**Hand-over after the visit: small folding toy quadcopter**

The customer sells flying toys for ages 14 and up. They want one that travels in a school bag, because the rigid ones come back with broken arms. They plan 100,000 a year.

**What they need**
- Spread, with rotors turning: within their 330 mm square landing pad and 55 mm high.
- Packed: into their 100 x 100 x 200 mm case, by hand, with no tools and no loose pieces.
- Mass: 120 g at most, ready to fly. It must still fly with 10 g taped on.
- Flight: 9 minutes of hovering per charge, at about 10 W.
- Use: indoors and in calm gardens, with damp grass, clumsy landings and 1 m drops onto a hard floor.
- The pilot must tell front from rear at 20 m at dusk.
- The rotors must stop if the radio link is lost or a rotor is jammed.
- The user swaps the battery by hand. Their repair desk changes a motor with a screwdriver and no soldering iron.
- Propeller guards may follow as an accessory, so leave a place to plug them on.

**What it must work with**
- Their 2.4 GHz handset, supplied separately.
- Their charging lead, for one 3.7 V lithium cell with a BT2.0 plug.

**Cost**
- Works cost under 11 euros, battery included, handset excluded.

**Our side**
- We are a mid-size toy maker with our own moulding, printing and assembly. Regular suppliers cover die casting, springs, stampings, wire forms, turned and headed parts, rubber, foam, sintered parts, circuit boards, motors, cells and packaging.

---

Heights are above the ground and radii are from the craft's centre.

## What the brief means in newtons

My mass budget is 90 g. A first sum of the pieces comes to about 101 g, and I size the lift for a round 100 g. Each rotor then hovers at 0.245 N and should reach twice that, 0.49 N, to climb and to carry the extra 10 g.

## Decisions

**1. Four large, slow rotors.** At equal efficiency, hovering power falls as rotor diameter grows. Rotors of 140 mm should hover on about 2.9 A, or 10.7 W at 3.7 V (estimate). Rotors of 65 mm, direct on their motors, would need 140/65 = 2.2 times that, about 23 W, and would empty a 500 mAh cell in 5 minutes. Shafts 110 mm from the centre stand 155.6 mm apart, which leaves 15.6 mm between discs. The swept square is 155.6 + 140 = 296 mm.

**2. Brushed motors with one gear stage.** A rotor needs about 3.8 mN·m at 3,550 rpm to hover. An 8.5 x 20 mm coreless motor gives 0.8 mN·m at 1.2 A, far too little directly. Nine teeth driving 56 give 6.2 to 1, and at 90% the rotor gets 4.5 mN·m. At 5,000 rpm thrust doubles, since (5,000/3,550)² = 2, and the torque rises to 7.5 mN·m. The motor's 1.45 mN·m at 2 A gives 8. Brushless motors would need no gears, but each needs a three-phase controller, and the cost aim rules that out. The gear stands 0.4 mm above its tray's rim, where hair and grass would reach the teeth, so a lid presses over each tray. The four lids add about 2.4 g. The propeller's hub passes through the lid with 0.4 mm to spare all round, and its blades keep a loosened lid from getting lost.

**3. Arms that fold upward.** Upright pins would lay two arms past each other on each side of the body. They are 20.6 and 14 mm wide where they pass, so the width is 44 + 2 x 34.6 = 113 mm, too wide for the case. Folding down drives the light cover into the hinge cheeks. Folding up about a level pin, 26.7 mm out and 31 mm high, gives a bundle about 85 mm square and 172 mm high, with the blades turned along the arms.

**4. One lid locks all four arms.** Full thrust turns an arm about its pin with 0.49 x 83.3 = 41 mN·m. A moulded click gives an estimated 30 to 40 mN·m. That holds the arm's own weight, about 10 mN·m, but not flight loads. Four separate catches add pieces and take four actions. Instead the canopy turns by 45° and lays a tab over each arm's root. The tab presses 5.95 mm outside the pin, so it carries 41/5.95 = 6.9 N. Four bosses on the canopy slide in curved slots, and flange screws hold them down. The slot ends stop the turn, and two sprung fingers click at both ends.

**5. Clicks moulded into the arm.** Under each wall of the arm's tongue, a slot frees a leaf with a 45° pip. It enters one groove of the cheek when spread and another when upright. This saves eight springs.

**6. A hollow arched arm.** The arm is 20.6 mm wide at the shoulder and 10 mm at the pod, with 1.1 mm walls. Two 1.2 mm spars continue the tongue's walls to the pod, because a window for the light interrupts the back.

**7. Plain bearings.** Each 1.97 mm shaft runs in two bronze bushes with centres 12.1 mm apart. Surface speed is π x 1.97 x 5,000/60 = 0.52 m/s, easy for oil-filled bronze, so ball bearings would only add cost. A collar under the lower bush takes the thrust. End play is 0.2 mm.

**8. Light cover and foot in one.** A milky trough closes each arm from below, spreads the light and ends in the foot. The lamps are blue in front and red behind, and the front propellers are red.

**9. The battery sits above the impact.** The bay hangs 12.5 mm off the ground. Its bed is recessed 2.2 mm between two skids, so a flat floor strikes the skids and not the plate under the cell. The 25 x 37 x 7.5 mm cell has about 0.5 mm on each side and 0.6 mm to swell. A hinged door with two snap arms closes the bay and stays on the craft.

**10. Current limits and leads.** A blocked motor would draw 4.5 A or more. The board holds each to 2 A and stops all four after a 0.3 s jam. Four motors and the lights then draw about 8.2 A, under the battery plug's 9 A and the cell's 10 A. Firmware cuts the motors on radio loss, and resistors hold the switches off. Four 0.7 mm leads per arm loop slackly under the fold pin. The motor's plug has two poles and the light's has three, so they can't be swapped.

## Making 100,000 a year

- **Frame, canopy, arms, battery holder, door:** ABS, injection moulded, for stiffness and a good surface. Most walls are 1 to 1.5 mm with draft. Slides form the cross holes and the bay.
- **Propellers, light covers and gear lids:** moulded PP, which bends in a knock.
- **Gears:** moulded acetal gear on a moulded PA6 pinion, a pair that runs dry.
- **Shaft collars:** moulded acetal.
- **Shafts and pins:** stainless steel 304, headed from wire. The shaft's journal is ground.
- **Control board and light strips:** FR4.
- **Bought:** motors, bushes, cell, plugs and sockets, switch and 18 screws.

## Putting it together

1. Press the bushes into the arm, then the motor with its pinion from below.
2. Press the gear on its shaft, drop it through the bushes, and press on the collar from below and the gear lid from above.
3. Glue in the light strip, lay the leads in their slots, hook in the cover and screw it.
4. Set the canopy on the frame and fit its four screws from below, before the board hides them.
5. Lower each arm into its fork, plugs first, and press in the pin.
6. Screw in the board, press in eight plugs and screw on the holder.
7. Pin on the door, then load the cell and stow its plugs.
8. Check the directions of rotation, then screw on the propellers.

To change a motor, unplug the cell and fold the arm first, because the cover needs room to slide off its hook. Then remove the cover's screw and the holder's two, and pull the motor's plug. The motor leaves through the arm's underside and the fold pin stays in.

## Check against the brief

| Target | Verdict |
|---|---|
| 100,000 a year | Met by moulded and headed pieces |
| 330 mm square, 55 mm high | Met: 296 mm and about 48 mm |
| Case of 100 x 100 x 200 mm, no tools or loose pieces | Met: about 85 x 85 x 172 mm, blades along the arms |
| 120 g | Met on the estimate: 90 g budget, about 101 g summed without foam; to be weighed with it |
| 10 g extra | To be tested; on a full cell, thrust is about 1.8 times the loaded weight |
| 9 minutes | To be tested; 2.95 A x 0.15 h = 443 of 500 mAh at 101 g |
| About 10 W | Slightly missed on the estimate: 10.7 W at 100 g, 10.9 W at the 101 g summed, and more with foam; will the customer take that, or pay for lighter pieces? |
| Damp grass, clumsy landings | Not ready: clumsy landings need the yielding lock; to be tested with it, and the gear lids in damp grass |
| 1 m drop | Missed on the estimate: it overloads the lock |
| Front and rear at 20 m | To be tested |
| Stop on lost radio or jam | Provided in firmware; to be tested |
| Battery by hand, motor by screwdriver | Battery met: a hinged door with two snap arms, and a plug on leads. Motor not shown: it needs no soldering, but three ribs grip its can by 0.09 mm; the force to free it, and where a screwdriver can push, have to be worked out |
| Guards | Met: three 2 mm sockets under each rotor |
| Handset | To be tested |
| Charging lead | Met: one 3.7 V cell with a BT2.0 plug |
| 11 euros | Not costed; brushed motors, plain bushes, moulded clicks and one shared lock serve it, but pieces and assembly must be priced before release |

Trade-offs I accept, except where I name a change:
- The lock should yield at about 2.3 N on a rotor, nearly five times full thrust. Forcing a locked arm harder damages it. A 1 m drop does: stopping 1 N within the 12.5 mm under the bay takes 1 x 1,000/12.5 = 80 N, or 20 N a foot. The lock must let a forced arm swing up unharmed; how, and at what load, has to be worked out.
- The canopy's pads pinch the arms by 0.05 mm, less than mouldings scatter, so they must be tuned in the tool.
- A hard drop lands on the bay, which has no foam. A crushed cell can catch fire, so the skids must be widened to carry foam, clear of the vents and of the plate under the cell, as thick as 1 m drops show to be needed, but under the 12.5 mm at which it would lift the feet off the ground; it adds to the packed height, where 28 mm are free.
- Fine hair can still pass the 0.4 mm gap between a gear lid and the propeller's hub. This I don't accept: the hub must get a skirt that turns round a raised rim on the lid, so that no straight gap leads to the teeth.
- An arm is not held part-way through its fold.

I have still to draw the yielding lock, the foam and the hub's skirt with its rim; the model below lacks them, and I won't release it until all are in.

design.py (build123d, millimetres) builds the pieces and their assembly, and ends with product, the parts list, where each made piece names the folder of its shop programs. Its other words: bodies: what moves as one, the first standing still; joins: how the copies of a body hold; joints: a tree, each at 0 in the pose drawn; after: joints that move first; holds_by: the pair that keeps a setting, or hand, or load; lifted: off the floor for this move; stops: copies that meet at the end of a range; couples: gears, screws, belts and cables; followers: pushed along until they touch; cables: drawn only; order: each copy with the way it comes from, and how far; show: about six seconds of the product at work; limbs: a latch, tab or flap that bends as part of its piece; yearly: how many are made in a year; spec: the ratings, loads, sizes and flows of such a product; drives: what moves each axis; tools: tool points with their payload; balances: it walks, flies, swims or balances. Part 1 of 2:

FILE: design.py
"""Folding toy quadcopter. The arms swing up on pins, and an eighth of a turn of the canopy locks them spread."""

import functools
import math

from build123d import *


# Layout. The front is +y. An arm and its pieces are drawn along +x from the middle of the craft.
ROTOR_X = 110
ARMS = {  # bearing of the arm, hand of its rotor (1: anticlockwise), bearing of the blade
    "front right": (45, 1, 167),
    "front left": (135, -1, 199),
    "rear left": (225, 1, 320),
    "rear right": (315, -1, 127),
}
DECK = 34.4  # top of the frame and of the arms' roots
WALL = 1.1
DRAFT = 0.6
PLAY = 0.1

# Tapping screws for plastics
SCREW_D, SCREW_L = 1.7, 5
PILOT_D, PILOT_DEPTH, CLEAR_D, BOSS_D = 1.35, 4.7, 1.9, 3.8
BOARD_SCREW_L = 4
HOLD_SCREW_D, HOLD_SCREW_L, HOLD_SCREW_PITCH, HOLD_PILOT_D = 2, 5, 0.8, 1.6
HOLD_WASHER, HOLD_HEAD = (7, 0.6), (3.6, 1.8)  # diameter and height of the canopy screw's flange and head

# Fold
FOLD_X, FOLD_Z, FOLD_ANGLE = 26.7, 31, 90
FOLD_PIN_D, FOLD_PIN_L, PIN_KNURL = 2, 12.6, 1.4
TONGUE_R = DECK - FOLD_Z
TONGUE_HALF, TONGUE_WALL, TONGUE_TOP_X = 4.9, 2.3, 25.3
CHEEK_IN, CHEEK_OUT, CHEEK_X, CHEEK_Z = 5.05, 6.4, 33.8, 23.5
TONGUE_EYE_D, CHEEK_EYE_D = 2.06, 1.98  # the tongue turns on the pin, whose knurl holds it in one cheek

# Detent of each fold: a leaf under each wall of the tongue clicks its pip into one groove of the cheek when spread, and into the other when folded
CLICK_AT, CLICK_FLAT, CLICK_FLANK = (2.2, 3.9), 0.7, 45  # the pip lies that far behind and below the pin
CLICK_GIVE, CLICK_PRESS, CLICK_ROOM = 0.3, 0.04, 0.3  # the leaf's bend between the grooves and in them, and the grooves' room past the stops
LEAF_T, LEAF_H, LEAF_SLOT, LEAF_ROOT_X, LEAF_HEEL_X = 0.9, 1.8, 1, 30.4, 32  # it grows from that thickness at its tip to the wall's at its heel
CLICK_X, CLICK_Z = FOLD_X - CLICK_AT[0], FOLD_Z - CLICK_AT[1]
CLICK_Y = CHEEK_IN + (CLICK_Z - CHEEK_Z) * math.tan(math.radians(DRAFT)) + CLICK_GIVE
LEAF_Z = (CLICK_Z - LEAF_H / 2, CLICK_Z + LEAF_H / 2)

# Arm
SHOULDER_X, WAIST_X = 34, 94
SHOULDER_HALF, WAIST_HALF = 10.3, 5
ARCH_R, SKIRT, BEVEL = 118, 4, 0.9
WINDOW, WINDOW_CORNER = ((42, 5.4), (60.6, 2.4)), 0.6  # x and half width of each end
SPAR_Y, SPAR_T = (4.15, 1.5), 1.2  # two spars run from the tongue to the pod: their middle at each end
SPAR_EDGE = ((62, 25.1), (90.5, 16.8))  # x, z of their lower edge, half way and at the end
TIE_X, TIE_W, TIE_SINK = (50, 59), 1, 2.6  # where a spar crosses the window's edge, a ledge that wide and deep ties it to the back
WEDGE_HALF, WEDGE_NOSE_X, WEDGE_NOSE_R, WEDGE_H = 3.9, 39, 1.7, 1.2
GUSSET_X, GUSSET_Z = 84, 27
COVER_SCREW_X, COVER_SEAT_Z = 39, 28.2
SLOT_Y, SLOT_W = 1.85, 1.3  # each pair of leads is pressed into a slot, which grips it
CLAMP_Z, CLAMP_GAP = 28.8, 0.6  # at the shoulder a tooth on the diffuser enters each slot and pinches the pair
CLIP_X, CLIP_SINK = (65, 77), 2.4  # slotted webs between the spars carry the motor's pair, that far under the back
SLACK_AT = (27.6, 24.7)  # x, z: the foot of the loop between the cheeks, which the fold takes up

# Gears
MODULE, PRESSURE_ANGLE = 0.4, 20
GEAR_TEETH, PINION_TEETH, PINION_SHIFT, TOOTH_THINNING = 56, 9, 0.3, 0.04
GEAR_TIP_R, PINION_TIP_R, GEAR_CENTRES = 11.6, 2.25, 13.15
GEAR_TOP, GEAR_FACE = 34, 1.6
GEAR_HOLES, GEAR_HOLE_D, GEAR_HOLE_R = 6, 3.9, 6.4
PINION_Z, PINION_FACE, PINION_BORE = 31.4, 3, 0.95
SPIGOT_D, SPIGOT_FLATS, SPIGOT_TOP = 4.4, 3.6, 42.1

# Motor, 8.5 x 20 coreless
MOTOR_X, MOTOR_Z = ROTOR_X - GEAR_CENTRES, 30
MOTOR_D, MOTOR_L, MOTOR_NOSE_D, MOTOR_CAP = 8.5, 20, 3, 0.4
MOTOR_SHAFT_D, MOTOR_SHAFT_OUT = 1, 5
MOTOR_SEAT_D, MOTOR_RIB, PINION_HOLE_D = 8.41, (0.8, 11), 5.4

# Pod
TRAY_R, TRAY_FLOOR, TRAY_TOP, TRAY_WALL = 13, 31, 33.6, 0.95
TRAY_LIP, TRAY_LIP_H = 0.3, 0.6
SLEEVE_R, POD_STEP_X = 5.5, MOTOR_X - 0.5
POD_X, POD_END_X, POD_END_HALF, POD_Z = 91.3, 104.2, 3.8, 6.2
POD_HEEL_X = 100  # where the slanted lower edge turns level
POD_WINDOW_HALF, POD_WINDOW_Z = 2.5, (7.3, 14.3)
TUBE_D, TUBE_Z = 7.5, 16.2
GUARD_SOCKETS = ((7.5, 0), (3, 6.5), (3, -6.5))  # from the rotor's axis
GUARD_D, GUARD_BORE, GUARD_Z = 4.1, 2, 23
BRACKET_X, BRACKET_Y, BRACKET_H = (100.3, 101.4), 7.6, 3.5  # the blend from each side of the pod to the tray

# Gear lid: it presses over the tray's round wall and lies on the rim
LID_T, LID_FOOT, LID_GRIP, LID_BORE = 0.8, TRAY_TOP - 2.2, 0.04, 8
LID_ROOM = (34.5, 35.4)  # its ceiling over the gear, and over the motor's shaft
LID_SKIRT_X = ROTOR_X - 8  # the skirt ends there, clear of the motor's sleeve

# Rotor shaft and its bushes
SHAFT_D, SHAFT_END_D, SHAFT_SEAT_D, SHAFT_GRIP = 1.97, 1.8, 1.72, 4.8
BUSH_D, BUSH_BORE, BUSH_L, BUSH_SEAT_D = 4, 2, 3, 3.96
COLLAR_D, COLLAR_L = 4.8, 2
UPPER_BUSH_Z = TRAY_FLOOR + PLAY - BUSH_L
LOWER_BUSH_Z = TUBE_Z - 2 * PLAY  # it stands out of the tube, so the collar runs on bronze alone
JOURNAL = (LOWER_BUSH_Z - PLAY, UPPER_BUSH_Z + BUSH_L + PLAY)

# Diffuser
COVER_WALL, COVER_DRAFT, COVER_CORNER, COVER_RIM = 0.9, 3, 2, 1.7
COVER_FLOOR = ((34.2, 24.2), (41, 24.6), (48, 24.7), (55, 24.2), (62, 23.3), (69, 21.7), (76, 19.4), (82, 16.5), (87, 12.8), (91, 8.2), (94.5, 3.6))  # x, z
FOOT = ((1.8, 0), (3.1, 1), (3.7, 3), (4.9, 5), (5.3, 8), (5.4, 16))  # radius, z
FOOT_ROOM = ((1.4, 1), (2.4, 1.7), (2.8, 3.3), (4, 5.3), (4.4, 8.1), (4.5, 17))
COVER_NOTCH = (TONGUE_HALF + 2 * PLAY, FOLD_Z - TONGUE_R - 2 * PLAY)  # half width, floor
HOOK_HALF, HOOK_SLIDE = 2.2, 1.1
HOOK_TOP, HOOK_BACK = MOTOR_Z - MOTOR_L - PLAY, MOTOR_X + 3.5  # the hook's back stands under the motor's rim

# Light strip
STRIP_SINK, BOARD_T = 0.3, 0.8  # it fills the window, that far under the back, and lies on the spars
STRIP_PAD = (4.6, 0.9)  # each lead is soldered this far along and across

# Propeller: radius, half chord, middle of the chord, its height, rise of the leading edge, camber, thickness
BLADE = (
    (0, 4.6, 0, 43.5, 0, 1.1, 2.7),
    (5, 5.3, 0, 43.6, 1.7, 0.9, 2),
    (10, 6.2, -0.2, 43.6, 2.7, 0.8, 1.4),
    (16, 7.9, -0.4, 43.6, 3.3, 0.9, 1.2),
    (23, 9, -0.6, 43.7, 3.6, 1, 1.1),
    (31, 8.7, -0.6, 43.9, 3.3, 1, 1.05),
    (40, 7.8, -0.4, 44.1, 2.8, 0.9, 1),
    (50, 6.9, -0.2, 44.4, 2.3, 0.7, 0.9),
    (60, 6.1, 0, 44.5, 1.9, 0.55, 0.85),
    (70, 5.4, 0, 44.6, 1.5, 0.4, 0.8),
)
TIP_CORNERS = (1.5, 3.5)  # leading and trailing
BLADE_EDGE, BLADE_NOSE = 0.75, 0.3  # both edges are rounded by that much; a thinner one would not fill
HUB_D, HUB_TOP, HUB_BORE_D, HUB_SEAT_Z = 7.3, 43.3, 4.4, 43

# Frame
FRAME_HALF, FRAME_WALL, FRAME_Z = 22, 1.2, 25.5
CHEEK_FOOT_X, ROOM_CORNER = 26.5, 23
NOTCH_HALF, NOTCH_Z = 7.5, 30.7
DRUM_R, DRUM_TOP, DRUM_WALL, DRUM_EDGE = 19.6, 36.8, 1.5, 0.9  # the deck rises under the canopy
DRUM_UNDER = DRUM_TOP - DRUM_WALL
PIVOT_D, PIVOT_TOP, PIVOT_PLAY, LOCK_ANGLE = 4, 40, 0.2, 45
HOLD_R, HOLD_BOSS_D = 10, 4.2  # a screw under each tab holds the canopy down through a curved slot
DECK_RIB_Y, DECK_RIB_Z = 3, 32.3  # ribs lead from the locked end of each slot to its fork
FINGER_Y, FINGER_W, FINGER_X, FINGER_SLOT = 15.45, 2.7, (5.6, -5.7), 0.9  # x: root and tip
PIP_ANGLE, PIP_H, PIP_FLAT, DETENT = 106, 0.75, 0.3, 0.55
PIP_FLANKS = (40, 35)  # the steep one holds the canopy locked, the gentle one open
BOARD_SCREWS = [(x * 16.2, y * 4.6) for x in (1, -1) for y in (1, -1)]
HOLDER_SCREWS = [(x * 19.2, 0) for x in (1, -1)]

# Canopy
CANOPY_R, CANOPY_Z, CANOPY_TOP, CROWN_R = 21.1, DECK + 2 * PLAY, 42.5, 17.6
TAB_X, TAB_HALF, TAB_TOP = 33.2, 6.9, (40.4, 39.2)  # top: at the disc, at the end
RIDGE_X, RIDGE_HALF, RIDGE_TOP = 31.6, (2.3, 1.7), (41.5, 39.9)
DIMPLE_X, DIMPLE_Y, DIMPLE_D = 29.7, 4.1, 1.5
TAB_LEAD_IN = 0.4  # on the lower edges, so that a tab rides over its tongue
PAD_HALF, PAD_PRESS = 3.6, 0.05  # a ramped pad under each tab's end rides up on the tongue, draws the screws' flanges against the drum and pinches the tongue on its bridge by that much
TAB_RIB_Y, RIB_T, RING_Z = 1.9, 1.2, DRUM_TOP + PIP_H - DETENT
RING_R = FINGER_Y / math.sin(math.radians(PIP_ANGLE))

# Battery holder and door
BAY_HALF, BAY_Z, BAY_WALL, BAY_CORNER = 14.4, 12.5, 1, 3
BAY_MOUTH = -20.8
BED_HALF, BED_Y = 12.6, (-17.2, 20.8)  # the floor rises to a flat bed between two skids, so the ground never strikes under the cell
PLUG_ROOM = (7.7, 3.2, 3.4)  # half width, far end and height of the pen on the roof that stows the battery's plugs
VENTS, VENT_W, VENT_L = (-5, 0, 5), 2.5, 26
CELL = (25, 37, 7.5)  # lithium polymer cell 752535 with its protection board; the bay leaves 0.5 a side and 0.6 to swell
CELL_Y, CELL_Z, CELL_CAP = -16.5, 16, 4
PULL_TAB = (9, 4.2, 7, 0.2)  # tape: wide, out, folded up, thick
KNUCKLE_R, KNUCKLE_X, EYE_R, EYE_X = 1.7, (5, 9), 1.4, (9.2, 10.6)
DOOR_Y, DOOR_Z = KNUCKLE_R - FRAME_HALF, BAY_Z + KNUCKLE_R
FLOOR_EDGE = KNUCKLE_R + 0.2  # behind the door's pin
DOOR_T, DOOR_HALF, DOOR_TONGUE_HALF, DOOR_GAP = 1.1, 13.9, 7, 0.2
DOOR_NOTCH_X, DOOR_NOTCH_R = 8.7, 1.5
DOOR_PIN_D, DOOR_PIN_L, DOOR_EYE_D = 1, 22, 0.99
DOOR_ANGLE = round(270 - math.degrees(math.atan2(KNUCKLE_R, FLOOR_EDGE)) * 2)
LATCH_Z, LATCH_T, BARB_Y, BARB, BARB_ANGLE = (25.9, 28.1), 1.1, -13.6, 0.5, 40

# Control board, its sockets and switch
BOARD_Z = 32  # the back of the board; its parts hang down
BOARD_HALF, BOARD_Y, BOARD_CORNER, BOARD_NOTCH_R = 18.6, 20.2, 20.4, 2.5
FACE_Z = BOARD_Z - BOARD_T
# Molex Pico-EZmate, 1.2 mm pitch, pressed in from below: poles, and place beside the arm's middle. The light's has three poles, so the two can't be swapped
MOTOR_PLUG, LIGHT_PLUG = (2, -3.25), (3, 2.65)
ARM_SOCKET_X, ARM_SOCKET, ARM_PITCH = 16.4, (2, 2.5, 1.55), 1.2  # behind and ahead of its origin, height
CELL_PLUG = (6.4, 3.4, 3, 7.6, 4.6, 5)  # BT2.0 on leads: width, height, pitch, socket's length, plug's length inside and outside
CELL_MOUTH_Y = -11.3
PIGTAIL_AT, PIGTAIL_HOLE, RELIEF_AT, RELIEF_HOLE = (1.6, -13.3), 1.2, (4.4, -17), 1.3  # each lead is soldered from the back, and comes through a hole that takes its pull
SWITCH_Y, SWITCH_BODY, SWITCH_LEVER, SWITCH_TRAVEL = 17.4, (8.6, 4.5, 4.4), (2, 4, 1.5), 2
SWITCH_HOLES = ((-4.1, 1.5), (-2, 0.9), (0, 0.9), (2, 0.9), (4.1, 1.5))  # x, diameter
AERIAL_AT, AERIAL_HOLE, AERIAL_L = (-11.4, 2.4), 0.5, 31  # a quarter wave at 2.4 GHz
WIRE_D, CELL_WIRE_D = 0.7, 1.2

ON_FLOOR = (Align.CENTER, Align.CENTER, Align.MIN)


def lean(height, angle=DRAFT):
    return abs(height) * math.tan(math.radians(angle))


def polar(r, degrees):
    return r * math.cos(math.radians(degrees)), r * math.sin(math.radians(degrees))


def both_sides(half):
    """An outline that is symmetric about its first axis, from one half."""
    return [*half, *((a, -b) for a, b in reversed(half) if b)]


def outline(points, plane=Plane.XY):
    """A face through (a, b) corners; a corner (a, b, c, d) is reached by an arc through (a, b) that ends at (c, d)."""
    edges, here = [], points[-1][-2:]
    for p in points:
        edges.append(Edge.make_line(here, p) if len(p) == 2 else Edge.make_three_point_arc(here, p[:2], p[2:]))
        here = p[-2:]
    return plane * Face(Wire(edges))


def plan(points, z):
    return outline(points, Plane.XY.offset(z))


def oblong(x, y):
    return [(x[0], y[0]), (x[1], y[0]), (x[1], y[1]), (x[0], y[1])]


def drafted(points, z0, z1, angle=DRAFT, plane=Plane.XY):
    """A prism on a straight-sided outline that narrows from z0 to z1."""
    n, inset = len(points), lean(z1 - z0, angle)
    turn = math.copysign(1, sum(a[0] * b[1] - a[1] * b[0] for a, b in zip(points, points[1:] + points[:1])))
    sides = [(Vector(points[(k + 1) % n]) - Vector(points[k])).normalized() for k in range(n)]
    inward = [Vector(-s.Y, s.X) * turn for s in sides]
    small = [Vector(p) + (inward[k - 1] + inward[k]) * (inset / (1 + inward[k - 1].dot(inward[k]))) for k, p in enumerate(points)]
    ends = [outline(points, plane.offset(z0)), outline([(p.X, p.Y) for p in small], plane.offset(z1))]
    return Solid.make_loft([end.outer_wire() for end in ends], ruled=True)


def peg(x, y, d, z0, z1, angle=DRAFT):
    """A round boss or core pin, d across at z0, that narrows toward z1."""
    base = Plane((x, y, z0), x_dir=(0, 1, 0), z_dir=(0, 0, z1 - z0))
    if not angle:
        return Solid.make_cylinder(d / 2, abs(z1 - z0), base)
    return Solid.make_cone(d / 2, d / 2 - lean(z1 - z0, angle), abs(z1 - z0), base)


def across(points, half):
    """A side profile (x, z), drawn out to both sides."""
    return Solid.extrude(outline(points, Plane.XZ.offset(half)), (0, 2 * half, 0))


def rod(d, start, end):
    way = Vector(end) - Vector(start)
    return Solid.make_cylinder(d / 2, way.length, Plane(start, z_dir=way))


def block(x, y, z):
    (x0, x1), (y0, y1), (z0, z1) = sorted(x), sorted(y), sorted(z)
    return Solid.make_box(x1 - x0, y1 - y0, z1 - z0, Plane((x0, y0, z0)))


def turned(points, x=0):
    """A profile (radius, z), revolved about the upright through x."""
    return Pos(x, 0, 0) * Solid.revolve(outline(points, Plane.XZ), 360, Axis.Z)


def octagon(flat, corner):
    k = corner * math.sqrt(2) - flat
    return both_sides([(flat, k), (k, flat), (-k, flat), (-flat, k)])


def arch(x, below=0):
    """Height of the arm's back, or of a line that far inside it."""
    return DECK - ARCH_R + math.sqrt((ARCH_R - below) ** 2 - (x - SHOULDER_X) ** 2)


def along_arch(x0, x1, below):
    return [(x0, arch(x0, below)), ((x0 + x1) / 2, arch((x0 + x1) / 2, below), x1, arch(x1, below))]


def half_width(x):
    return WAIST_HALF + (SHOULDER_HALF - WAIST_HALF) * ((WAIST_X - x) / (WAIST_X - SHOULDER_X)) ** 2


def arm_sections(x0, x1, inset):
    """Cuts through the arm's back and skirts, or through the room that lies one wall inside."""
    cuts = []
    for k in range(7):
        x = x0 + (x1 - x0) * k / 6
        half, top, knee, hem = half_width(x) - inset, arch(x, inset), arch(x, BEVEL + 0.6 * inset), arch(x, 2 * SKIRT + inset)
        slope = lambda z: lean(1, 2) * (z - arch(x, SKIRT))
        side = [(half - slope(hem), hem), (half - slope(knee), knee), (half - slope(knee) - BEVEL + 0.4 * inset, top)]
        cuts.append(outline([*side, *((-y, z) for y, z in reversed(side))], Plane.YZ.offset(x)))
    return cuts


def lower_edge(below):
    """The lower edge of skirt and pod, from the shoulder outward, moved down by that much."""
    return [*along_arch(SHOULDER_X, POD_X, SKIRT + below), (POD_HEEL_X, POD_Z - below), (POD_END_X + 1, POD_Z - below)]


def pod_step(z):
    """Where the round sleeve gives way to the pod's flat sides."""
    return POD_STEP_X + lean(z)


def strip_plane():
    """The back of the light strip, which shows in the window; its normal points down."""
    a, b = (Vector(x, 0, arch(x, STRIP_SINK)) for x in (WINDOW[0][0] + 3 * PLAY, WINDOW[1][0] - PLAY))
    return Plane(a, x_dir=b - a, z_dir=(b - a).cross(Vector(0, -1, 0))), (b - a).length


def strip_outline():
    near, far, cut = WINDOW[0][1] - 2 * PLAY, WINDOW[1][1] - PLAY, WINDOW_CORNER
    return both_sides([(0, near - cut), (cut, near - PLAY), (strip_plane()[1] - cut, far + PLAY), (strip_plane()[1], far - cut)])


def window(below=0):
    """The window in the arm's back, down to the light strip's seat or that much further."""
    face, seat = plan(both_sides(WINDOW), DECK - SKIRT * 2), strip_plane()[0].offset(BOARD_T + below)
    return Solid.extrude(face.fillet_2d(WINDOW_CORNER, face.vertices()), (0, 0, 2 * SKIRT)) & Solid.extrude(outline(oblong((-10, 30), (-10, 10)), seat), (0, 0, 10))


def window_half(x):
    (x0, y0), (x1, y1) = WINDOW
    return y0 + (y1 - y0) * (x - x0) / (x1 - x0)


def spar_y(x):
    return SPAR_Y[0] + (SPAR_Y[1] - SPAR_Y[0]) * (x - SHOULDER_X) / (SPAR_EDGE[1][0] - SHOULDER_X)


def spar_side():
    """The spars' outline from the side, drawn across the whole arm."""
    root, end = SHOULDER_X - 0.5, SPAR_EDGE[1][0]
    return across([(root, FOLD_Z - TONGUE_R + PLAY), (*SPAR_EDGE[0], *SPAR_EDGE[1]), *along_arch(end, root, 0.5)], 10)


def fold_hole(d, half):
    return rod(d, (FOLD_X, -half, FOLD_Z), (FOLD_X, half, FOLD_Z))


def click_half(below):
    """Half the width of a fold's pip, that far under its flat."""
    return CLICK_FLAT / 2 + below / math.tan(math.radians(CLICK_FLANK))


def leaf_plan(side, out=TONGUE_HALF):
    """A leaf from above, from its slanted inner face outward."""
    tip = CLICK_X - LEAF_H / 2 - PLAY
    return plan([(x, side * y) for x, y in ((tip, out), (tip, TONGUE_HALF - LEAF_T), (LEAF_HEEL_X, TONGUE_HALF - TONGUE_WALL + PLAY), (LEAF_HEEL_X, out))], LEAF_Z[0])


def click_leaf(side):
    """The leaf under that wall of the tongue, with the cone at its tip."""
    floor, high = FOLD_Z - TONGUE_R, CLICK_Y - TONGUE_HALF
    profile = [(CLICK_X, LEAF_Z[1]), (CLICK_X - LEAF_H / 2, CLICK_Z, CLICK_X, LEAF_Z[0]), (LEAF_HEEL_X - floor + LEAF_Z[0], LEAF_Z[0]), (LEAF_HEEL_X, floor), (LEAF_HEEL_X, LEAF_Z[1])]
    pip = Solid.make_cone(click_half(high), click_half(0), high, Plane((CLICK_X, side * TONGUE_HALF, CLICK_Z), z_dir=(0, side, 0)))
    return (across(profile, 10) & Solid.extrude(leaf_plan(side), (0, 0, LEAF_H))) + pip


def click_groove(side, ahead, below):
    """The groove in that cheek for the pip at that place from the pin; its flank toward the pin presses the pip, and so the arm to its stop."""
    floor, way = LEAF_Z[0] - 2 * PLAY, math.copysign(1, ahead)
    growth = lean(FOLD_Z - below - floor) / math.cos(math.radians(CLICK_FLANK))
    rows = [(CLICK_Y - depth, click_half(depth - CLICK_PRESS - growth)) for depth in (0, CLICK_GIVE + PLAY)]
    section = [*((-half, y) for y, half in rows), *((half + CLICK_ROOM, y) for y, half in reversed(rows))]
    return drafted([(FOLD_X + ahead + way * x, side * y) for x, y in section], floor, DECK, -DRAFT)


def lead_slot(x, y, roof):
    """A slot for one pair of leads in a web at x, with a lead-in at its mouth."""
    half = SLOT_W / 2
    return Solid.extrude(outline([(y + a, z) for z, a in both_sides([(roof, half), (roof - 1.1, half), (roof - 3.1, half + 0.8)])], Plane.YZ.offset(x - 1)), (2, 0, 0))


@functools.cache
def make_arm():
    tail, floor = FOLD_X - TONGUE_R, FOLD_Z - TONGUE_R
    inner = TONGUE_HALF - TONGUE_WALL
    with BuildSketch(Plane.XY.offset(MOTOR_Z)) as tray:
        with Locations((ROTOR_X, 0)):
            Circle(TRAY_R)
        with Locations((MOTOR_X - PLAY, 0)):
            Rectangle(SLEEVE_R, 2 * SLEEVE_R - 0.4, align=(Align.MIN, Align.CENTER))
        fillet(tray.vertices().group_by(Axis.X)[1], 1.6)
    with BuildPart() as arm:
        # arched back with its window, and motor sleeve
        loft(arm_sections(SHOULDER_X, MOTOR_X - 1, 0))
        add(peg(MOTOR_X, 0, 2 * SLEEVE_R, POD_Z, TRAY_TOP) & block((0, MOTOR_X), (-10, 10), (0, DECK)))
        pod = drafted(both_sides([(MOTOR_X - 1, SLEEVE_R + 0.35), (MOTOR_X + 2.6, SLEEVE_R - 0.1), (POD_END_X, POD_END_HALF)]), MOTOR_Z, POD_Z - 1)
        add(pod & across([(pod_step(0), 0), (pod_step(DECK), DECK), (ROTOR_X, DECK), (ROTOR_X, 0)], 10))
        add(across([*lower_edge(0), (POD_END_X + 1, -5), (SHOULDER_X, -5)], 20), mode=Mode.SUBTRACT)
        add(across([(SHOULDER_X, arch(SHOULDER_X, SKIRT)), (SHOULDER_X + lean(SKIRT + 1), DECK + 1), (SHOULDER_X - 1, DECK + 1)], 20), mode=Mode.SUBTRACT)
        add(drafted(oblong((GUSSET_X, POD_X + 1), (-0.7, 0.7)), arch(POD_X + 1, 1), GUSSET_Z + 1) & across([(GUSSET_X, arch(GUSSET_X, 0.2)), (POD_X + 1, GUSSET_Z), (POD_X + 1, arch(POD_X + 1, 0.5))], 2))
        loft(arm_sections(SHOULDER_X + WALL, MOTOR_X - 1.3, WALL), mode=Mode.SUBTRACT)
        add(window(WALL), mode=Mode.SUBTRACT)

        # tongue, with a round tail about the pin
        profile = [(FOLD_X, DECK), (tail, FOLD_Z, FOLD_X, floor), (SHOULDER_X, floor), (SHOULDER_X, DECK - SKIRT), (SHOULDER_X + 0.5, FOLD_Z), (SHOULDER_X + 0.5, DECK - 0.1), (SHOULDER_X + 0.1, DECK)]
        add((across(profile, 10) + block((TONGUE_TOP_X, FOLD_X), (-10, 10), (FOLD_Z, DECK))) & drafted(oblong((0, 50), (-TONGUE_HALF, TONGUE_HALF)), floor, DECK + 1))
        add(drafted(oblong((0, SHOULDER_X + 2), (-inner, inner)), floor - 1, DECK - WALL - PLAY), mode=Mode.SUBTRACT)
        add(block((0, TONGUE_TOP_X), (-inner + 0.1, inner - 0.1), (FOLD_Z, DECK)), mode=Mode.SUBTRACT)
        add(fold_hole(TONGUE_EYE_D, TONGUE_HALF), mode=Mode.SUBTRACT)

        # a slot under the eyes frees the detent's two leaves
        end, low, high = LEAF_ROOT_X - LEAF_SLOT / 2, LEAF_Z[1], LEAF_Z[1] + LEAF_SLOT
        add(across([(tail, low), (end, low), (LEAF_ROOT_X, (low + high) / 2, end, high), (tail, high)], TONGUE_HALF) + block((tail, end), (-TONGUE_HALF, TONGUE_HALF), (floor, low)), mode=Mode.SUBTRACT)
        add([click_leaf(s) for s in (1, -1)])

        # the tongue's walls run on as spars to the pod; in the window the light strip lies on them
        ends = (SHOULDER_X - 1, SPAR_EDGE[1][0] + 1)
        for s in (1, -1):
            spar = [(x, s * (spar_y(x) + t * SPAR_T / 2)) for x, t in zip(ends + ends[::-1], (-1, -1, 1, 1))]
            add((spar_side() & drafted(spar, DECK, SPAR_EDGE[1][1] - 1, 0.5)) - window())
            tie = [*((x, s * spar_y(x)) for x in TIE_X), *((x, s * (window_half(x) + TIE_W)) for x in reversed(TIE_X))]
            add((across([*along_arch(*TIE_X, 0.5), *along_arch(*reversed(TIE_X), TIE_SINK)], 10) & drafted(tie, DECK, SPAR_EDGE[0][1])) - window())

        # webs between the spars, with the slots for the leads
        x, half = SHOULDER_X + PLAY + WALL / 2, spar_y(SHOULDER_X)
        add(drafted(oblong((SHOULDER_X - PLAY, x + WALL / 2 + PLAY), (-half, half)), DECK - 0.5, floor + 2 * PLAY) - [lead_slot(x, s * SLOT_Y, CLAMP_Z + CLAMP_GAP / 2) for s in (1, -1)])
        for x in CLIP_X:
            add((drafted(oblong((x - SPAR_T / 2, x + SPAR_T / 2), (-spar_y(x), spar_y(x))), arch(x), arch(x, SKIRT)) & spar_side()) - lead_slot(x, 0, arch(x, CLIP_SINK)))

        # wedge on the shoulder
        nose = polar(WEDGE_NOSE_R, 65)
        wedge = [(SHOULDER_X + PLAY, -WEDGE_HALF), (WEDGE_NOSE_X + nose[0], -nose[1]), (WEDGE_NOSE_X + WEDGE_NOSE_R, 0, WEDGE_NOSE_X + nose[0], nose[1]), (SHOULDER_X + PLAY, WEDGE_HALF)]
        extrude(plan(wedge, DECK - 0.5), WEDGE_H + 0.5, dir=(0, 0, 1), taper=3)

        # boss for the diffuser's screw
        add(peg(COVER_SCREW_X, 0, BOSS_D, arch(COVER_SCREW_X, 0.6), COVER_SEAT_Z))
        add(peg(COVER_SCREW_X, 0, PILOT_D, COVER_SEAT_Z, COVER_SEAT_Z + PILOT_DEPTH), mode=Mode.SUBTRACT)

        # gear tray, shaft tube and the sockets for a guard
        extrude(tray.sketch, TRAY_TOP - MOTOR_Z, taper=1)
        add(peg(ROTOR_X, 0, 2 * (TRAY_R + TRAY_LIP), MOTOR_Z, MOTOR_Z + TRAY_LIP_H, 0))
        add([peg(x, 0, 2 * r, TRAY_TOP, TRAY_FLOOR, 1) for x, r in ((ROTOR_X, TRAY_R - TRAY_WALL), (MOTOR_X, MOTOR_D / 2))], mode=Mode.SUBTRACT)
        add(peg(ROTOR_X, 0, TUBE_D, MOTOR_Z, TUBE_Z))
        add(drafted(oblong((POD_END_X - 1, ROTOR_X - 3), (-0.8, 0.8)), MOTOR_Z, TUBE_Z + 0.4))
        add([peg(ROTOR_X + x, y, GUARD_D, MOTOR_Z, GUARD_Z) for x, y in GUARD_SOCKETS])
        for x, y in GUARD_SOCKETS:
            rib = math.hypot(x, y) + 1
            gusset = drafted(oblong((rib, TRAY_R), (-0.55, 0.55)), MOTOR_Z, GUARD_Z) & across([(rib, MOTOR_Z), (TRAY_R - 0.6, MOTOR_Z), (rib + 2, GUARD_Z + 2.5), (rib, GUARD_Z + 2.5)], 2)
            add(Pos(ROTOR_X, 0) * Rot(0, 0, math.degrees(math.atan2(y, x))) * gusset)
        wall = POD_END_HALF + 0.7
        blend = outline([(wall, MOTOR_Z), (BRACKET_Y, MOTOR_Z), (BRACKET_Y - 1.8, MOTOR_Z - 1.3, wall, MOTOR_Z - BRACKET_H - 1)], Plane.YZ.offset(BRACKET_X[0]))
        bracket = Solid.extrude(blend, (BRACKET_X[1] - BRACKET_X[0], 0, 0))
        add([bracket, bracket.mirror(Plane.XZ)])
        add([peg(ROTOR_X + x, y, GUARD_BORE, GUARD_Z, MOTOR_Z - 1) for x, y in GUARD_SOCKETS], mode=Mode.SUBTRACT)

        # seats of the two 2 x 4 x 3 bushes, each with a lead-in
        r, upper, lower = BUSH_SEAT_D / 2, UPPER_BUSH_Z, LOWER_BUSH_Z + BUSH_L
        add(turned([(0, TUBE_Z), (r + 0.3, TUBE_Z), (r, TUBE_Z + 0.3), (r, lower), (r - 0.35, lower), (r - 0.35 - lean(upper - lower), upper),
                    (r, upper), (r, TRAY_FLOOR - 0.3), (r + 0.3, TRAY_FLOOR), (0, TRAY_FLOOR)], ROTOR_X), mode=Mode.SUBTRACT)

        # seat of the 8.5 mm motor can, with a shoulder to stop on and three straight ribs that grip
        r = MOTOR_D / 2
        add(turned([(0, 0), (r + lean(MOTOR_Z), 0), (r, MOTOR_Z), (PINION_HOLE_D / 2, MOTOR_Z), (PINION_HOLE_D / 2, TRAY_TOP), (0, TRAY_TOP)], MOTOR_X), mode=Mode.SUBTRACT)
        wide, low = MOTOR_RIB[0], MOTOR_Z - MOTOR_RIB[1]
        grip = across([(r + 0.3, low), (MOTOR_SEAT_D / 2, low + 1), (MOTOR_SEAT_D / 2, MOTOR_Z), (r + 0.3, MOTOR_Z)], wide / 2)
        add([Pos(MOTOR_X, 0) * Rot(0, 0, angle) * grip for angle in (-60, 60, 180)])

        # pocket and window that take the diffuser's hook
        add(drafted(both_sides([(MOTOR_X + 2, POD_END_HALF - 0.5), (POD_END_X - 1.3, POD_WINDOW_HALF + 0.2)]), POD_Z, MOTOR_Z - PLAY), mode=Mode.SUBTRACT)
        add(block((POD_END_X - 2, POD_END_X + 1), (-POD_WINDOW_HALF, POD_WINDOW_HALF), POD_WINDOW_Z), mode=Mode.SUBTRACT)
    return arm.part


def trough_sections(inset):
    """Cuts through the diffuser's trough, or through the room inside it."""
    cuts = []
    for k, (x, z) in enumerate(COVER_FLOOR):
        (xa, za), (xb, zb) = COVER_FLOOR[max(k - 1, 0)], COVER_FLOOR[min(k + 1, len(COVER_FLOOR) - 1)]
        x += inset * (k == 0)
        floor, top, r = z + inset * math.hypot(1, (zb - za) / (xb - xa)), arch(x) + inset, COVER_CORNER - inset
        wide = half_width(x) - WALL - 2 * PLAY - inset
        foot = wide - lean(top - floor - r, COVER_DRAFT)
        bend = r * (1 - math.sqrt(0.5))
        cuts.append(outline([(wide, top), (-wide, top), (-foot, floor + r), (-foot + bend, floor + bend, -foot + r, floor), (foot - r, floor),
                             (foot - bend, floor + bend, foot, floor + r)], Plane.YZ.offset(x)))
    return cuts


def foot_body(rows):
    sole, toe, ankle, *leg = rows
    return turned([(0, sole[1]), sole, (*toe, *ankle), *leg, (0, leg[-1][1])], MOTOR_X)


def cover_rim(below):
    """The diffuser's upper edge, from the shoulder outward, moved down by that much."""
    step, hem = SHOULDER_X + WALL + HOOK_SLIDE + PLAY, arch(SHOULDER_X, SKIRT) - 2 * PLAY - below
    return [(SHOULDER_X - 1, hem), (step + below, hem), *along_arch(step + below, POD_X - 1.5 - below, COVER_RIM + below),
            (POD_X - below, arch(POD_X, SKIRT + PLAY + below / 2)), (POD_HEEL_X - below / 2, POD_Z - PLAY - below)]


@functools.cache
def make_diffuser():
    post, barb = POD_END_X - 1.45, POD_WINDOW_Z[0] + PLAY / 2
    well = COVER_SEAT_Z - 1
    with BuildPart() as cover:
        loft(trough_sections(0))
        add(foot_body(FOOT))
        loft(trough_sections(COVER_WALL), mode=Mode.SUBTRACT)
        add(foot_body(FOOT_ROOM), mode=Mode.SUBTRACT)
        add(across([*cover_rim(0), (ROTOR_X, POD_Z - PLAY), (ROTOR_X, 50), (SHOULDER_X - 1, 50)], 20), mode=Mode.SUBTRACT)
        hook = [(HOOK_BACK - 0.2, POD_Z - 2.3), (post - 1, POD_Z - 1.2), (post, POD_Z - 0.6), (post, barb), (post + 0.75, barb), (post + 1, barb + 0.25), (post + 1, HOOK_TOP - 0.6), (post + 0.4, HOOK_TOP), (HOOK_BACK, HOOK_TOP)]
        add(across(hook, 5) & drafted(oblong((POD_X, ROTOR_X), (-HOOK_HALF, HOOK_HALF)), 0, HOOK_TOP + 1))

        # well for the screw, and a notch for the spars, in which two teeth pinch the leads
        add(peg(COVER_SCREW_X, 0, BOSS_D + 2 * COVER_WALL, COVER_FLOOR[1][1] + 0.3, COVER_SEAT_Z))
        add(peg(COVER_SCREW_X, 0, BOSS_D, COVER_FLOOR[0][1] - 1, well), mode=Mode.SUBTRACT)
        add(peg(COVER_SCREW_X, 0, CLEAR_D, well, COVER_SEAT_Z, 0), mode=Mode.SUBTRACT)
        root = (SHOULDER_X, SHOULDER_X + 1.5)
        pinch = [block(root, (s * SLOT_Y - SLOT_W / 2 + 0.15, s * SLOT_Y + SLOT_W / 2 - 0.15), (0, CLAMP_Z - CLAMP_GAP / 2)) for s in (1, -1)]
        add(block(root, (-COVER_NOTCH[0], COVER_NOTCH[0]), (COVER_NOTCH[1], DECK)) - pinch, mode=Mode.SUBTRACT)
    return cover.part


def blade_rows():
    """The rows of both blades, from tip to tip."""
    return [(-x, half, -y, z, -rise, camber, t) for x, half, y, z, rise, camber, t in BLADE[:0:-1]] + list(BLADE)


def blade_curve(row, lift, crown):
    """A parabola from the leading to the trailing edge: its ends that far above the chord, its middle at crown."""
    x, half, y, z, rise = row[:5]
    half -= BLADE_NOSE
    return Edge.make_bezier((x, y + half, z + rise + lift), (x, y, z + 2 * crown - lift), (x, y - half, z - rise + lift))


def blade_section(row):
    land, camber, thick = BLADE_EDGE / 2, *row[5:]
    back, face = blade_curve(row, land, camber + land), blade_curve(row, -land, camber + land - thick)
    nose = lambda a, b, side: Edge.make_three_point_arc(a, (a + b) / 2 + (0, side * BLADE_NOSE, 0), b)
    return Face(Wire([back, nose(back @ 1, face @ 1, -1), face, nose(face @ 0, back @ 0, 1)]))


def keyed(d, flats, z0, z1):
    """The round spigot with two flats that drives a propeller."""
    return peg(0, 0, d, z0, z1) & drafted(oblong((-d, d), (-flats / 2, flats / 2)), z0, z1)


@functools.cache
def make_propeller_ccw():
    tip, half, y = BLADE[-1][:3]
    with BuildPart() as propeller:
        loft([blade_section(row) for row in blade_rows()])
        for side, r in zip((1, -1), TIP_CORNERS):
            edge = y + side * (half + 0.07 * r)
            bend = r * (1 - math.sqrt(0.5))
            corner = [(tip - r, edge + side), (tip - r, edge), (tip - bend, edge - side * bend, tip, edge - side * r), (tip + 1, edge - side * r), (tip + 1, edge + side)]
            cutter = Solid.extrude(plan(corner, GEAR_TOP), (0, 0, 20))
            add([cutter, Rot(0, 0, 180) * cutter], mode=Mode.SUBTRACT)
        add(peg(0, 0, HUB_D, HUB_TOP, GEAR_TOP + 2 * PLAY))
        add(peg(0, 0, HUB_BORE_D + 0.1, HUB_TOP + 4, HUB_SEAT_Z), mode=Mode.SUBTRACT)
        add(keyed(SPIGOT_D + PLAY, SPIGOT_FLATS + PLAY, GEAR_TOP, SPIGOT_TOP), mode=Mode.SUBTRACT)
        add(peg(0, 0, SPIGOT_D + 0.9, GEAR_TOP, GEAR_TOP + 0.9, 45), mode=Mode.SUBTRACT)
        add(peg(0, 0, CLEAR_D, SPIGOT_TOP, HUB_SEAT_Z, 0), mode=Mode.SUBTRACT)
    return propeller.part


@functools.cache
def make_propeller_cw():
    with BuildPart() as propeller:
        add(make_propeller_ccw())
        mirror(about=Plane.XZ, mode=Mode.REPLACE)
    return propeller.part


def teeth(count, shift, tip, z):
    """An involute spur outline with a tooth on +x; each flank is one arc."""
    pitch, alpha = MODULE * count / 2, math.radians(PRESSURE_ANGLE)
    base, root = pitch * math.cos(alpha), pitch - (1.25 - shift) * MODULE
    involute = lambda a: math.tan(a) - a
    thick = MODULE * (math.pi / 2 + 2 * shift * math.tan(alpha)) - TOOTH_THINNING
    half = lambda r: math.degrees(thick / (2 * pitch) + involute(alpha) - involute(math.acos(min(base / r, 1))))
    low = max(base, root)
    mid, points = (low + tip) / 2, []
    for k in range(count):
        at = lambda r, side: polar(r, 360 * k / count + side * half(r))
        points += [at(root, -1), *([at(low, -1)] if low > root else []), (*at(mid, -1), *at(tip, -1)), at(tip, 1), (*at(mid, 1), *at(low, 1)), *([at(root, 1)] if low > root else [])]
    return plan(points, z)


@functools.cache
def make_main_gear():
    under = GEAR_TOP - GEAR_FACE
    with BuildPart() as gear:
        extrude(teeth(GEAR_TEETH, 0, GEAR_TIP_R, under), GEAR_FACE, dir=(0, 0, 1))
        with PolarLocations(GEAR_HOLE_R, GEAR_HOLES, 30):
            add(peg(0, 0, GEAR_HOLE_D, GEAR_TOP, under, 1), mode=Mode.SUBTRACT)
        add(peg(0, 0, SPIGOT_D, under, JOURNAL[1]))
        add(keyed(SPIGOT_D, SPIGOT_FLATS, GEAR_TOP, SPIGOT_TOP))
        add(peg(0, 0, PILOT_D, SPIGOT_TOP, SPIGOT_TOP - PILOT_DEPTH), mode=Mode.SUBTRACT)
        add(peg(0, 0, SHAFT_SEAT_D, JOURNAL[1], JOURNAL[1] + SHAFT_GRIP + PLAY, 0), mode=Mode.SUBTRACT)
    return gear.part


@functools.cache
def make_gear_lid():
    """A cap on the gear tray, with a hole for the propeller's hub and a raised roof over the motor's shaft."""
    r, top = TRAY_R + PLAY, LID_ROOM[0] + LID_T
    bite = lambda z: TRAY_R - lean(z - MOTOR_Z, 1) - LID_GRIP
    with BuildPart() as lid:
        add(turned([(0, LID_FOOT), (r + LID_T, LID_FOOT), (r + LID_T - lean(TRAY_TOP + 0.3 - LID_FOOT, 1), TRAY_TOP + 0.3), (r + LID_T - 1.3, top), (0, top)], ROTOR_X))
        add(peg(MOTOR_X, 0, 2 * (SLEEVE_R - 0.3), TRAY_TOP, LID_ROOM[1] + LID_T, 1))
        for cutter in (peg(ROTOR_X, 0, 2 * r, LID_FOOT, TRAY_TOP, 1),
                       peg(ROTOR_X, 0, 2 * (TRAY_R - TRAY_WALL + PLAY), LID_FOOT, LID_ROOM[0], 1),
                       peg(MOTOR_X, 0, MOTOR_D + 2 * PLAY, LID_FOOT, LID_ROOM[1], 1),
                       peg(ROTOR_X, 0, LID_BORE, LID_FOOT, top + 1),
                       block((POD_X, LID_SKIRT_X), (-20, 20), (0, TRAY_TOP))):
            add(cutter, mode=Mode.SUBTRACT)

        # three ribs in the skirt grip the tray
        rib = across([(TRAY_R + 0.4, LID_FOOT), (TRAY_R + PLAY / 2, LID_FOOT), (bite(LID_FOOT + 0.5), LID_FOOT + 0.5), (bite(TRAY_TOP), TRAY_TOP + 0.3), (TRAY_R + 0.4, TRAY_TOP + 0.3)], 0.5)
        add([Pos(ROTOR_X, 0) * Rot(0, 0, angle) * rib for angle in (-120, 0, 120)])
    return lid.part


@functools.cache
def make_pinion():
    with BuildPart() as pinion:
        extrude(teeth(PINION_TEETH, PINION_SHIFT, PINION_TIP_R, 0), PINION_FACE, dir=(0, 0, 1))
        r = PINION_BORE / 2
        add(turned([(0, 0), (r + 0.2, 0), (r, 0.3), (r, PINION_FACE), (0, PINION_FACE)]), mode=Mode.SUBTRACT)
    return pinion.part


def shaft_profile(d=SHAFT_D):
    """Radius and height along the rotor shaft: a journal between two knurled ends"""
    r, e, (low, high) = d / 2, SHAFT_END_D / 2, JOURNAL
    foot, head = low - COLLAR_L, high + SHAFT_GRIP
    return [(0, foot), (e - 0.15, foot), (e, foot + 0.3), (e, low), (r, low + 0.2), (r, high - 0.2), (e, high), (e, head - 0.3), (e - 0.15, head), (0, head)]


@functools.cache
def make_rotor_shaft():
    with BuildPart() as shaft:
        revolve(outline(shaft_profile(), Plane.XZ), Axis.Z)
    return shaft.part


@functools.cache
def make_collar():
    with BuildPart() as collar:
        Cylinder(COLLAR_D / 2, COLLAR_L, align=ON_FLOOR)
        fillet(collar.edges().sort_by(Axis.Z)[0], 0.5)
        Hole(SHAFT_SEAT_D / 2)
    return collar.part


def pin_profile(d, length):
    r, end = d / 2, length / 2
    return [(0, -end), (r - 0.2, -end), (r, -end + 0.3), (r, end - 0.15), (r - 0.15, end), (0, end)]


@functools.cache
def make_fold_pin():
    with BuildPart() as pin:
        revolve(outline(pin_profile(FOLD_PIN_D, FOLD_PIN_L), Plane.XZ), Axis.Z)
    return pin.part


@functools.cache
def make_door_pin():
    with BuildPart() as pin:
        revolve(outline(pin_profile(DOOR_PIN_D, DOOR_PIN_L), Plane.XZ), Axis.Z)
    return pin.part


def frame_outline():
    """The octagon with its four forks."""
    corner = FRAME_HALF * math.sqrt(2) - CHEEK_OUT
    fork = [(corner, -CHEEK_OUT), (CHEEK_X + lean(FOLD_Z - CHEEK_Z), -CHEEK_OUT), (CHEEK_X + lean(FOLD_Z - CHEEK_Z), CHEEK_OUT), (corner, CHEEK_OUT)]
    return [tuple(Vector(p).rotate(Axis.Z, bearing))[:2] for bearing, _, _ in ARMS.values() for p in fork]


def at_arms(shape):
    return [Rot(0, 0, bearing) * shape for bearing, _, _ in ARMS.values()]


def twice(shape):
    return [shape, Rot(0, 0, 180) * shape]


def pip(half, grow=0):
    """The detent's ridge on the +y finger, that far to each side of the ring; it points at the pivot."""
    steep, gentle = (PIP_H / math.tan(math.radians(angle)) for angle in PIP_FLANKS)
    top = PIP_FLAT / 2 + grow
    side = outline([(-top - gentle, DRUM_TOP), (top + steep, DRUM_TOP), (top, DRUM_TOP + PIP_H), (-top, DRUM_TOP + PIP_H)], Plane.YZ.offset(RING_R - half))
    return Rot(0, 0, PIP_ANGLE) * Solid.extrude(side, (2 * half, 0, 0))


def hold_slot():
    """The way of a canopy's boss through the drum; its ends stop the turn."""
    r = HOLD_BOSS_D / 2 + PIVOT_PLAY
    a = math.degrees(PIVOT_PLAY / HOLD_R)
    b, tip = LOCK_ANGLE - a, lambda angle, way: tuple(Vector(polar(HOLD_R, angle)) + Vector(polar(r, angle + way)))[:2]
    edge = [(*polar(HOLD_R + r, LOCK_ANGLE / 2), *polar(HOLD_R + r, b)), (*tip(b, 90), *polar(HOLD_R - r, b)),
            (*polar(HOLD_R - r, LOCK_ANGLE / 2), *polar(HOLD_R - r, a)), (*tip(a, -90), *polar(HOLD_R + r, a))]
    return Solid.extrude(plan(edge, DRUM_UNDER), (0, 0, DRUM_WALL))

@functools.cache
def make_frame():
    under, inner = DECK - FRAME_WALL, FRAME_HALF - FRAME_WALL
    swing, edge = CHEEK_X - FOLD_X, FOLD_X - TONGUE_R
    far = edge - 0.5  # the corner of the tongue's top swings in to here
    with BuildPart() as frame:
        add(drafted(frame_outline(), CHEEK_Z, DECK))
        add(drafted(octagon(inner, ROOM_CORNER), CHEEK_Z, under), mode=Mode.SUBTRACT)
        add(drafted(octagon(FRAME_HALF + 4, CHEEK_FOOT_X), CHEEK_Z, FRAME_Z), mode=Mode.SUBTRACT)

        # forks: the bridge stops the spread arm, the deck's edge the folded one, and the cheeks' ends clear the shoulders
        slot = Solid.extrude(outline([(-CHEEK_IN, CHEEK_Z), (CHEEK_IN, CHEEK_Z), (CHEEK_IN + lean(DECK - CHEEK_Z), DECK), (-CHEEK_IN - lean(DECK - CHEEK_Z), DECK)], Plane.YZ.offset(edge)), (20, 0, 0))
        slot -= drafted(oblong((CHEEK_X - FRAME_WALL - 0.2, CHEEK_X - 0.1), (-10, 10)), CHEEK_Z, FOLD_Z - TONGUE_R)
        relief = Solid.extrude(outline([(y, z) for z, y in both_sides([(CHEEK_Z, CHEEK_IN + lean(under - CHEEK_Z)), (under, CHEEK_IN)])], Plane.YZ.offset(far)), (edge - far, 0, 0))
        add(at_arms(drafted(oblong((far - FRAME_WALL, edge), (0.2 - CHEEK_OUT, CHEEK_OUT - 0.2)), under, FACE_Z)))  # a rib ties the cheeks
        a, b = polar(swing, 12), polar(swing, 24)
        ends = across([(CHEEK_X + 1, FOLD_Z), (CHEEK_X, FOLD_Z), (FOLD_X + a[0], FOLD_Z + a[1], FOLD_X + b[0], FOLD_Z + b[1]), (FOLD_X + TONGUE_R - 0.5, DECK), (CHEEK_X + 1, DECK + 1)], 10)
        grooves = [click_groove(side, *at) for side in (1, -1) for at in ((-CLICK_AT[0], CLICK_AT[1]), CLICK_AT[::-1])]
        for cutter in (slot, relief, ends, *grooves, fold_hole(CHEEK_EYE_D, CHEEK_OUT)):
            add(at_arms(cutter), mode=Mode.SUBTRACT)

        # notch for the door's tongue
        add(drafted(oblong((-NOTCH_HALF - 0.1, NOTCH_HALF + 0.1), (-FRAME_HALF - 1, -inner + 1)), FRAME_Z - 1, NOTCH_Z), mode=Mode.SUBTRACT)

        # notch for the switch
        reach = (SWITCH_LEVER[0] + SWITCH_TRAVEL) / 2 + 0.5
        add(drafted(oblong((-reach, reach), (inner - 1, FRAME_HALF + 1)), FRAME_Z - 1, FACE_Z - 0.9), mode=Mode.SUBTRACT)

        # drum inside the canopy's rim, with the pivot and a slot for each of the canopy's screws
        room = DRUM_R - FRAME_WALL
        add(turned([(0, DECK_RIB_Z), (DRUM_R + PLAY, DECK_RIB_Z), (DRUM_R + PLAY, under), (DRUM_R, DECK), (DRUM_R - lean(DRUM_TOP - DECK), DRUM_TOP - DRUM_EDGE), (DRUM_R - DRUM_EDGE, DRUM_TOP), (0, DRUM_TOP)]))
        add(peg(0, 0, 2 * room, DECK_RIB_Z, DRUM_UNDER, 2), mode=Mode.SUBTRACT)
        add(peg(0, 0, PIVOT_D, DRUM_TOP, PIVOT_TOP))
        add(peg(0, 0, PIVOT_D - 2, DRUM_UNDER, PIVOT_TOP - FRAME_WALL), mode=Mode.SUBTRACT)
        with PolarLocations(0, 4):
            add(hold_slot(), mode=Mode.SUBTRACT)

        # a box of ribs from the locked end of each slot to its fork
        near, half = HOLD_R + HOLD_WASHER[0] / 2 + 0.3, DECK_RIB_Y + FRAME_WALL / 2
        box = drafted(oblong((near, far - 0.5), (-half, half)), DRUM_UNDER, DECK_RIB_Z) - drafted(oblong((near + FRAME_WALL, far), (FRAME_WALL - half, half - FRAME_WALL)), DECK_RIB_Z, DRUM_UNDER)
        ceiling = turned([(0, 0), (CHEEK_X, 0), (CHEEK_X, under), (room + 0.5, under), (room + 0.5, DRUM_UNDER), (0, DRUM_UNDER)])
        add(at_arms(box & ceiling))

        # two sprung fingers with the detent's ridges; each points the way of locking, so that a turn back lifts it into its notch
        (root, tip), y = FINGER_X, (FINGER_Y - FINGER_W / 2, FINGER_Y + FINGER_W / 2)
        finger = Solid.extrude(plan([(root, y[0]), (root, y[1]), (tip + 0.6, y[1]), (tip, y[1] - 0.6), (tip, y[0])], DRUM_UNDER), (0, 0, 2 * DRUM_WALL))
        free = block((root, tip - FINGER_SLOT), (y[0] - FINGER_SLOT, y[1] + FINGER_SLOT), (DRUM_UNDER, DRUM_TOP)) & peg(0, 0, 2 * room, DECK_RIB_Z, DRUM_TOP + 1, 2)
        add(twice(free - finger), mode=Mode.SUBTRACT)
        add(twice(pip(FINGER_W / 2 - 0.3) & finger))

        # bosses for the board's screws and the holder's
        add([peg(x, y, BOSS_D + 0.2, DRUM_UNDER, BOARD_Z) for x, y in BOARD_SCREWS])
        add([peg(x, y, PILOT_D, BOARD_Z, FACE_Z + BOARD_SCREW_L + 0.6) for x, y in BOARD_SCREWS], mode=Mode.SUBTRACT)
        add([peg(x, y, BOSS_D + PLAY / 2, DRUM_UNDER, FRAME_Z) & ceiling for x, y in HOLDER_SCREWS])
        add(twice(drafted(oblong((HOLDER_SCREWS[0][0], inner + 0.4), (0.1 - BOSS_D / 2, BOSS_D / 2 - 0.1)), under, FRAME_Z)))
        add([peg(x, y, PILOT_D, FRAME_Z, FRAME_Z + PILOT_DEPTH + 1.5) for x, y in HOLDER_SCREWS], mode=Mode.SUBTRACT)
    return frame.part


def tab(inset):
    """One of the canopy's tabs, or the room inside it."""
    body = drafted(oblong((CANOPY_R - 5, TAB_X - inset), (-TAB_HALF + inset, TAB_HALF - inset)), CANOPY_Z, CANOPY_TOP, 2)
    slope = (TAB_TOP[0] - TAB_TOP[1]) / (TAB_X - CANOPY_R)
    body &= across([(0, 0), (TAB_X, 0), (TAB_X, TAB_TOP[1] - inset), (0, TAB_TOP[1] + slope * TAB_X - inset)], 10)
    if inset:
        return body
    body = body.fillet(0.6, [e for e in body.edges() if e.center().Z > CANOPY_Z + 1 and e.center().X > CANOPY_R - 3])
    edge = lambda s: [(s * (TAB_HALF - TAB_LEAD_IN), CANOPY_Z), (s * (TAB_HALF + 1), CANOPY_Z), (s * (TAB_HALF + 1), CANOPY_Z + TAB_LEAD_IN + 1)]
    return body - [Solid.extrude(outline(edge(s), Plane.YZ), (TAB_X + 1, 0, 0)) for s in (1, -1)]


def ridge():
    (h0, h1), (z0, z1) = RIDGE_HALF, RIDGE_TOP
    cut = lambda x, h, z: outline([(h, z - 2), (h, z - 0.6), (h - 0.6, z), (0.6 - h, z), (-h, z - 0.6), (-h, z - 2)], Plane.YZ.offset(x)).outer_wire()
    return Solid.make_loft([cut(CANOPY_R - 2.6, h0, z0), cut(RIDGE_X - 0.8, h1, z1 + 0.1), cut(RIDGE_X, h1 - 0.5, z1 - 0.5)], ruled=True)


@functools.cache
def make_canopy():
    roof, r, top = CANOPY_TOP - WALL, CANOPY_R, CANOPY_TOP
    with BuildPart() as canopy:
        revolve(outline([(0, CANOPY_Z), (r, CANOPY_Z), (r - 0.15, top - 3.6), (r - 0.7, top - 1.9, r - 2, top - 0.9), (r - 2.4, top - 0.8),
                         (r - 2.9, top - 0.25, CROWN_R, top), (0, top)], Plane.XZ), Axis.Z)
        with PolarLocations(0, 4):
            add(tab(0))
            add(ridge())
        revolve(outline([(0, CANOPY_Z), (r - WALL, CANOPY_Z), (r - WALL - 0.15, top - 3.7), (r - 1.7, top - 2.5, r - 2.6, top - 1.8), (CROWN_R - 0.2, roof), (0, roof)], Plane.XZ), Axis.Z, mode=Mode.SUBTRACT)
        with PolarLocations(0, 4):
            add(tab(WALL), mode=Mode.SUBTRACT)
            add([peg(DIMPLE_X, s * DIMPLE_Y, DIMPLE_D + 0.6, TAB_TOP[1] + 0.6, TAB_TOP[1] + 0.1, 45) for s in (1, -1)], mode=Mode.SUBTRACT)
        add(peg(0, 0, DIMPLE_D, top, top - 0.2, 45), mode=Mode.SUBTRACT)

        # two ribs run from the hub to the end of each tab, over the drum and then at full depth, and a ramped pad ends it
        step, slope = DRUM_R + 0.3, (TAB_TOP[0] - TAB_TOP[1]) / (TAB_X - CANOPY_R)
        side = across([(0, RING_Z), (step - DRUM_EDGE - 0.2, RING_Z), (step, RING_Z - DRUM_EDGE - 0.2), (step + 0.1, CANOPY_Z + 0.5), (TAB_X - 0.7, CANOPY_Z + 0.5),
                       (TAB_X - 0.7, TAB_TOP[1] - 0.6), (r - 1, TAB_TOP[0] + slope - 0.6), (CROWN_R, top - 0.6), (0, top - 0.6)], 10)
        ramp = [(y, z) for z, y in both_sides([(CANOPY_Z, TAB_HALF - WALL - PLAY), (DECK - PAD_PRESS, PAD_HALF)])]
        with PolarLocations(0, 4):
            add([side & drafted(oblong((TAB_RIB_Y, TAB_X), (s * TAB_RIB_Y - RIB_T / 2, s * TAB_RIB_Y + RIB_T / 2)), top, CANOPY_Z) for s in (1, -1)])
            add(Solid.extrude(outline(ramp, Plane.YZ.offset(TAB_X - WALL)), (WALL, 0, 0)))

        # hub on the frame's pivot, and a boss under each tab that reaches through its slot
        add(peg(0, 0, PIVOT_D + PIVOT_PLAY + 2 * WALL, roof, RING_Z))
        add(peg(0, 0, PIVOT_D + PIVOT_PLAY, RING_Z, roof), mode=Mode.SUBTRACT)
        with PolarLocations(HOLD_R, 4):
            add(peg(0, 0, HOLD_BOSS_D + 2 * lean(roof - DRUM_TOP), roof, DRUM_UNDER))
            add(peg(0, 0, HOLD_PILOT_D, DRUM_UNDER, roof - PLAY), mode=Mode.SUBTRACT)

        # detent ring with a notch for each end of the turn
        add(peg(0, 0, 2 * RING_R + WALL + 0.2, roof, RING_Z, 1.5) - peg(0, 0, 2 * RING_R - WALL, RING_Z, roof, 1.5))
        for turn in (0, -LOCK_ANGLE):
            add(twice(Rot(0, 0, turn) * pip(FINGER_W / 2 + 0.2, 0.02)), mode=Mode.SUBTRACT)
    return canopy.part


def bay_cut(half, z0, z1, corner, y):
    bend = corner * (1 - math.sqrt(0.5))
    return outline([(half, z1), (-half, z1), (-half + lean(z1 - z0), z0 + corner), (-half + lean(z1 - z0) + bend, z0 + bend, -half + lean(z1 - z0) + corner, z0),
                    (half - lean(z1 - z0) - corner, z0), (half - lean(z1 - z0) - bend, z0 + bend, half - lean(z1 - z0), z0 + corner)], Plane.XZ.offset(-y))


def bay_room(y0):
    """The battery's tunnel from y0 to its end wall; it narrows inward, and a flat bed carries the cell."""
    y1, cuts = FRAME_HALF - WALL, []
    for y in (y0, y1):
        less = BAY_WALL + lean(y - BAY_MOUTH, 0.5)
        cuts.append(bay_cut(BAY_HALF + 0.1 - less, CELL_Z - lean(y1 - y, 0.5), FRAME_Z - less, BAY_WALL, y).outer_wire())
    return Solid.make_loft(cuts, ruled=True)


def barb_run(height):
    """How far the barb's holding face runs along its arm for that height."""
    return height / math.tan(math.radians(BARB_ANGLE))


def door_hole(d, half):
    return rod(d, (-half, DOOR_Y, DOOR_Z), (half, DOOR_Y, DOOR_Z))


def door_eye(side):
    """A lug on the bed's end wall, round the door's pin."""
    root, low, high = DOOR_Y + FLOOR_EDGE, DOOR_Z - EYE_R, DOOR_Z + EYE_R
    profile = [(root, low), (root, high), (DOOR_Y, high), (DOOR_Y - EYE_R, DOOR_Z, DOOR_Y, low)]
    return Solid.extrude(outline(profile, Plane.YZ.offset(side * EYE_X[0])), (side * (EYE_X[1] - EYE_X[0]), 0, 0))


def roof_opening(z):
    wide, edge = DOOR_NOTCH_X + DOOR_NOTCH_R, DOOR_Y + FLOOR_EDGE - 0.2
    half = [(BAY_MOUTH, wide), (edge, wide), (edge, NOTCH_HALF), (CELL_Y + 1, NOTCH_HALF)]
    return Solid.extrude(plan([(x, y) for y, x in both_sides(half)], z), (0, 0, FRAME_Z - z))
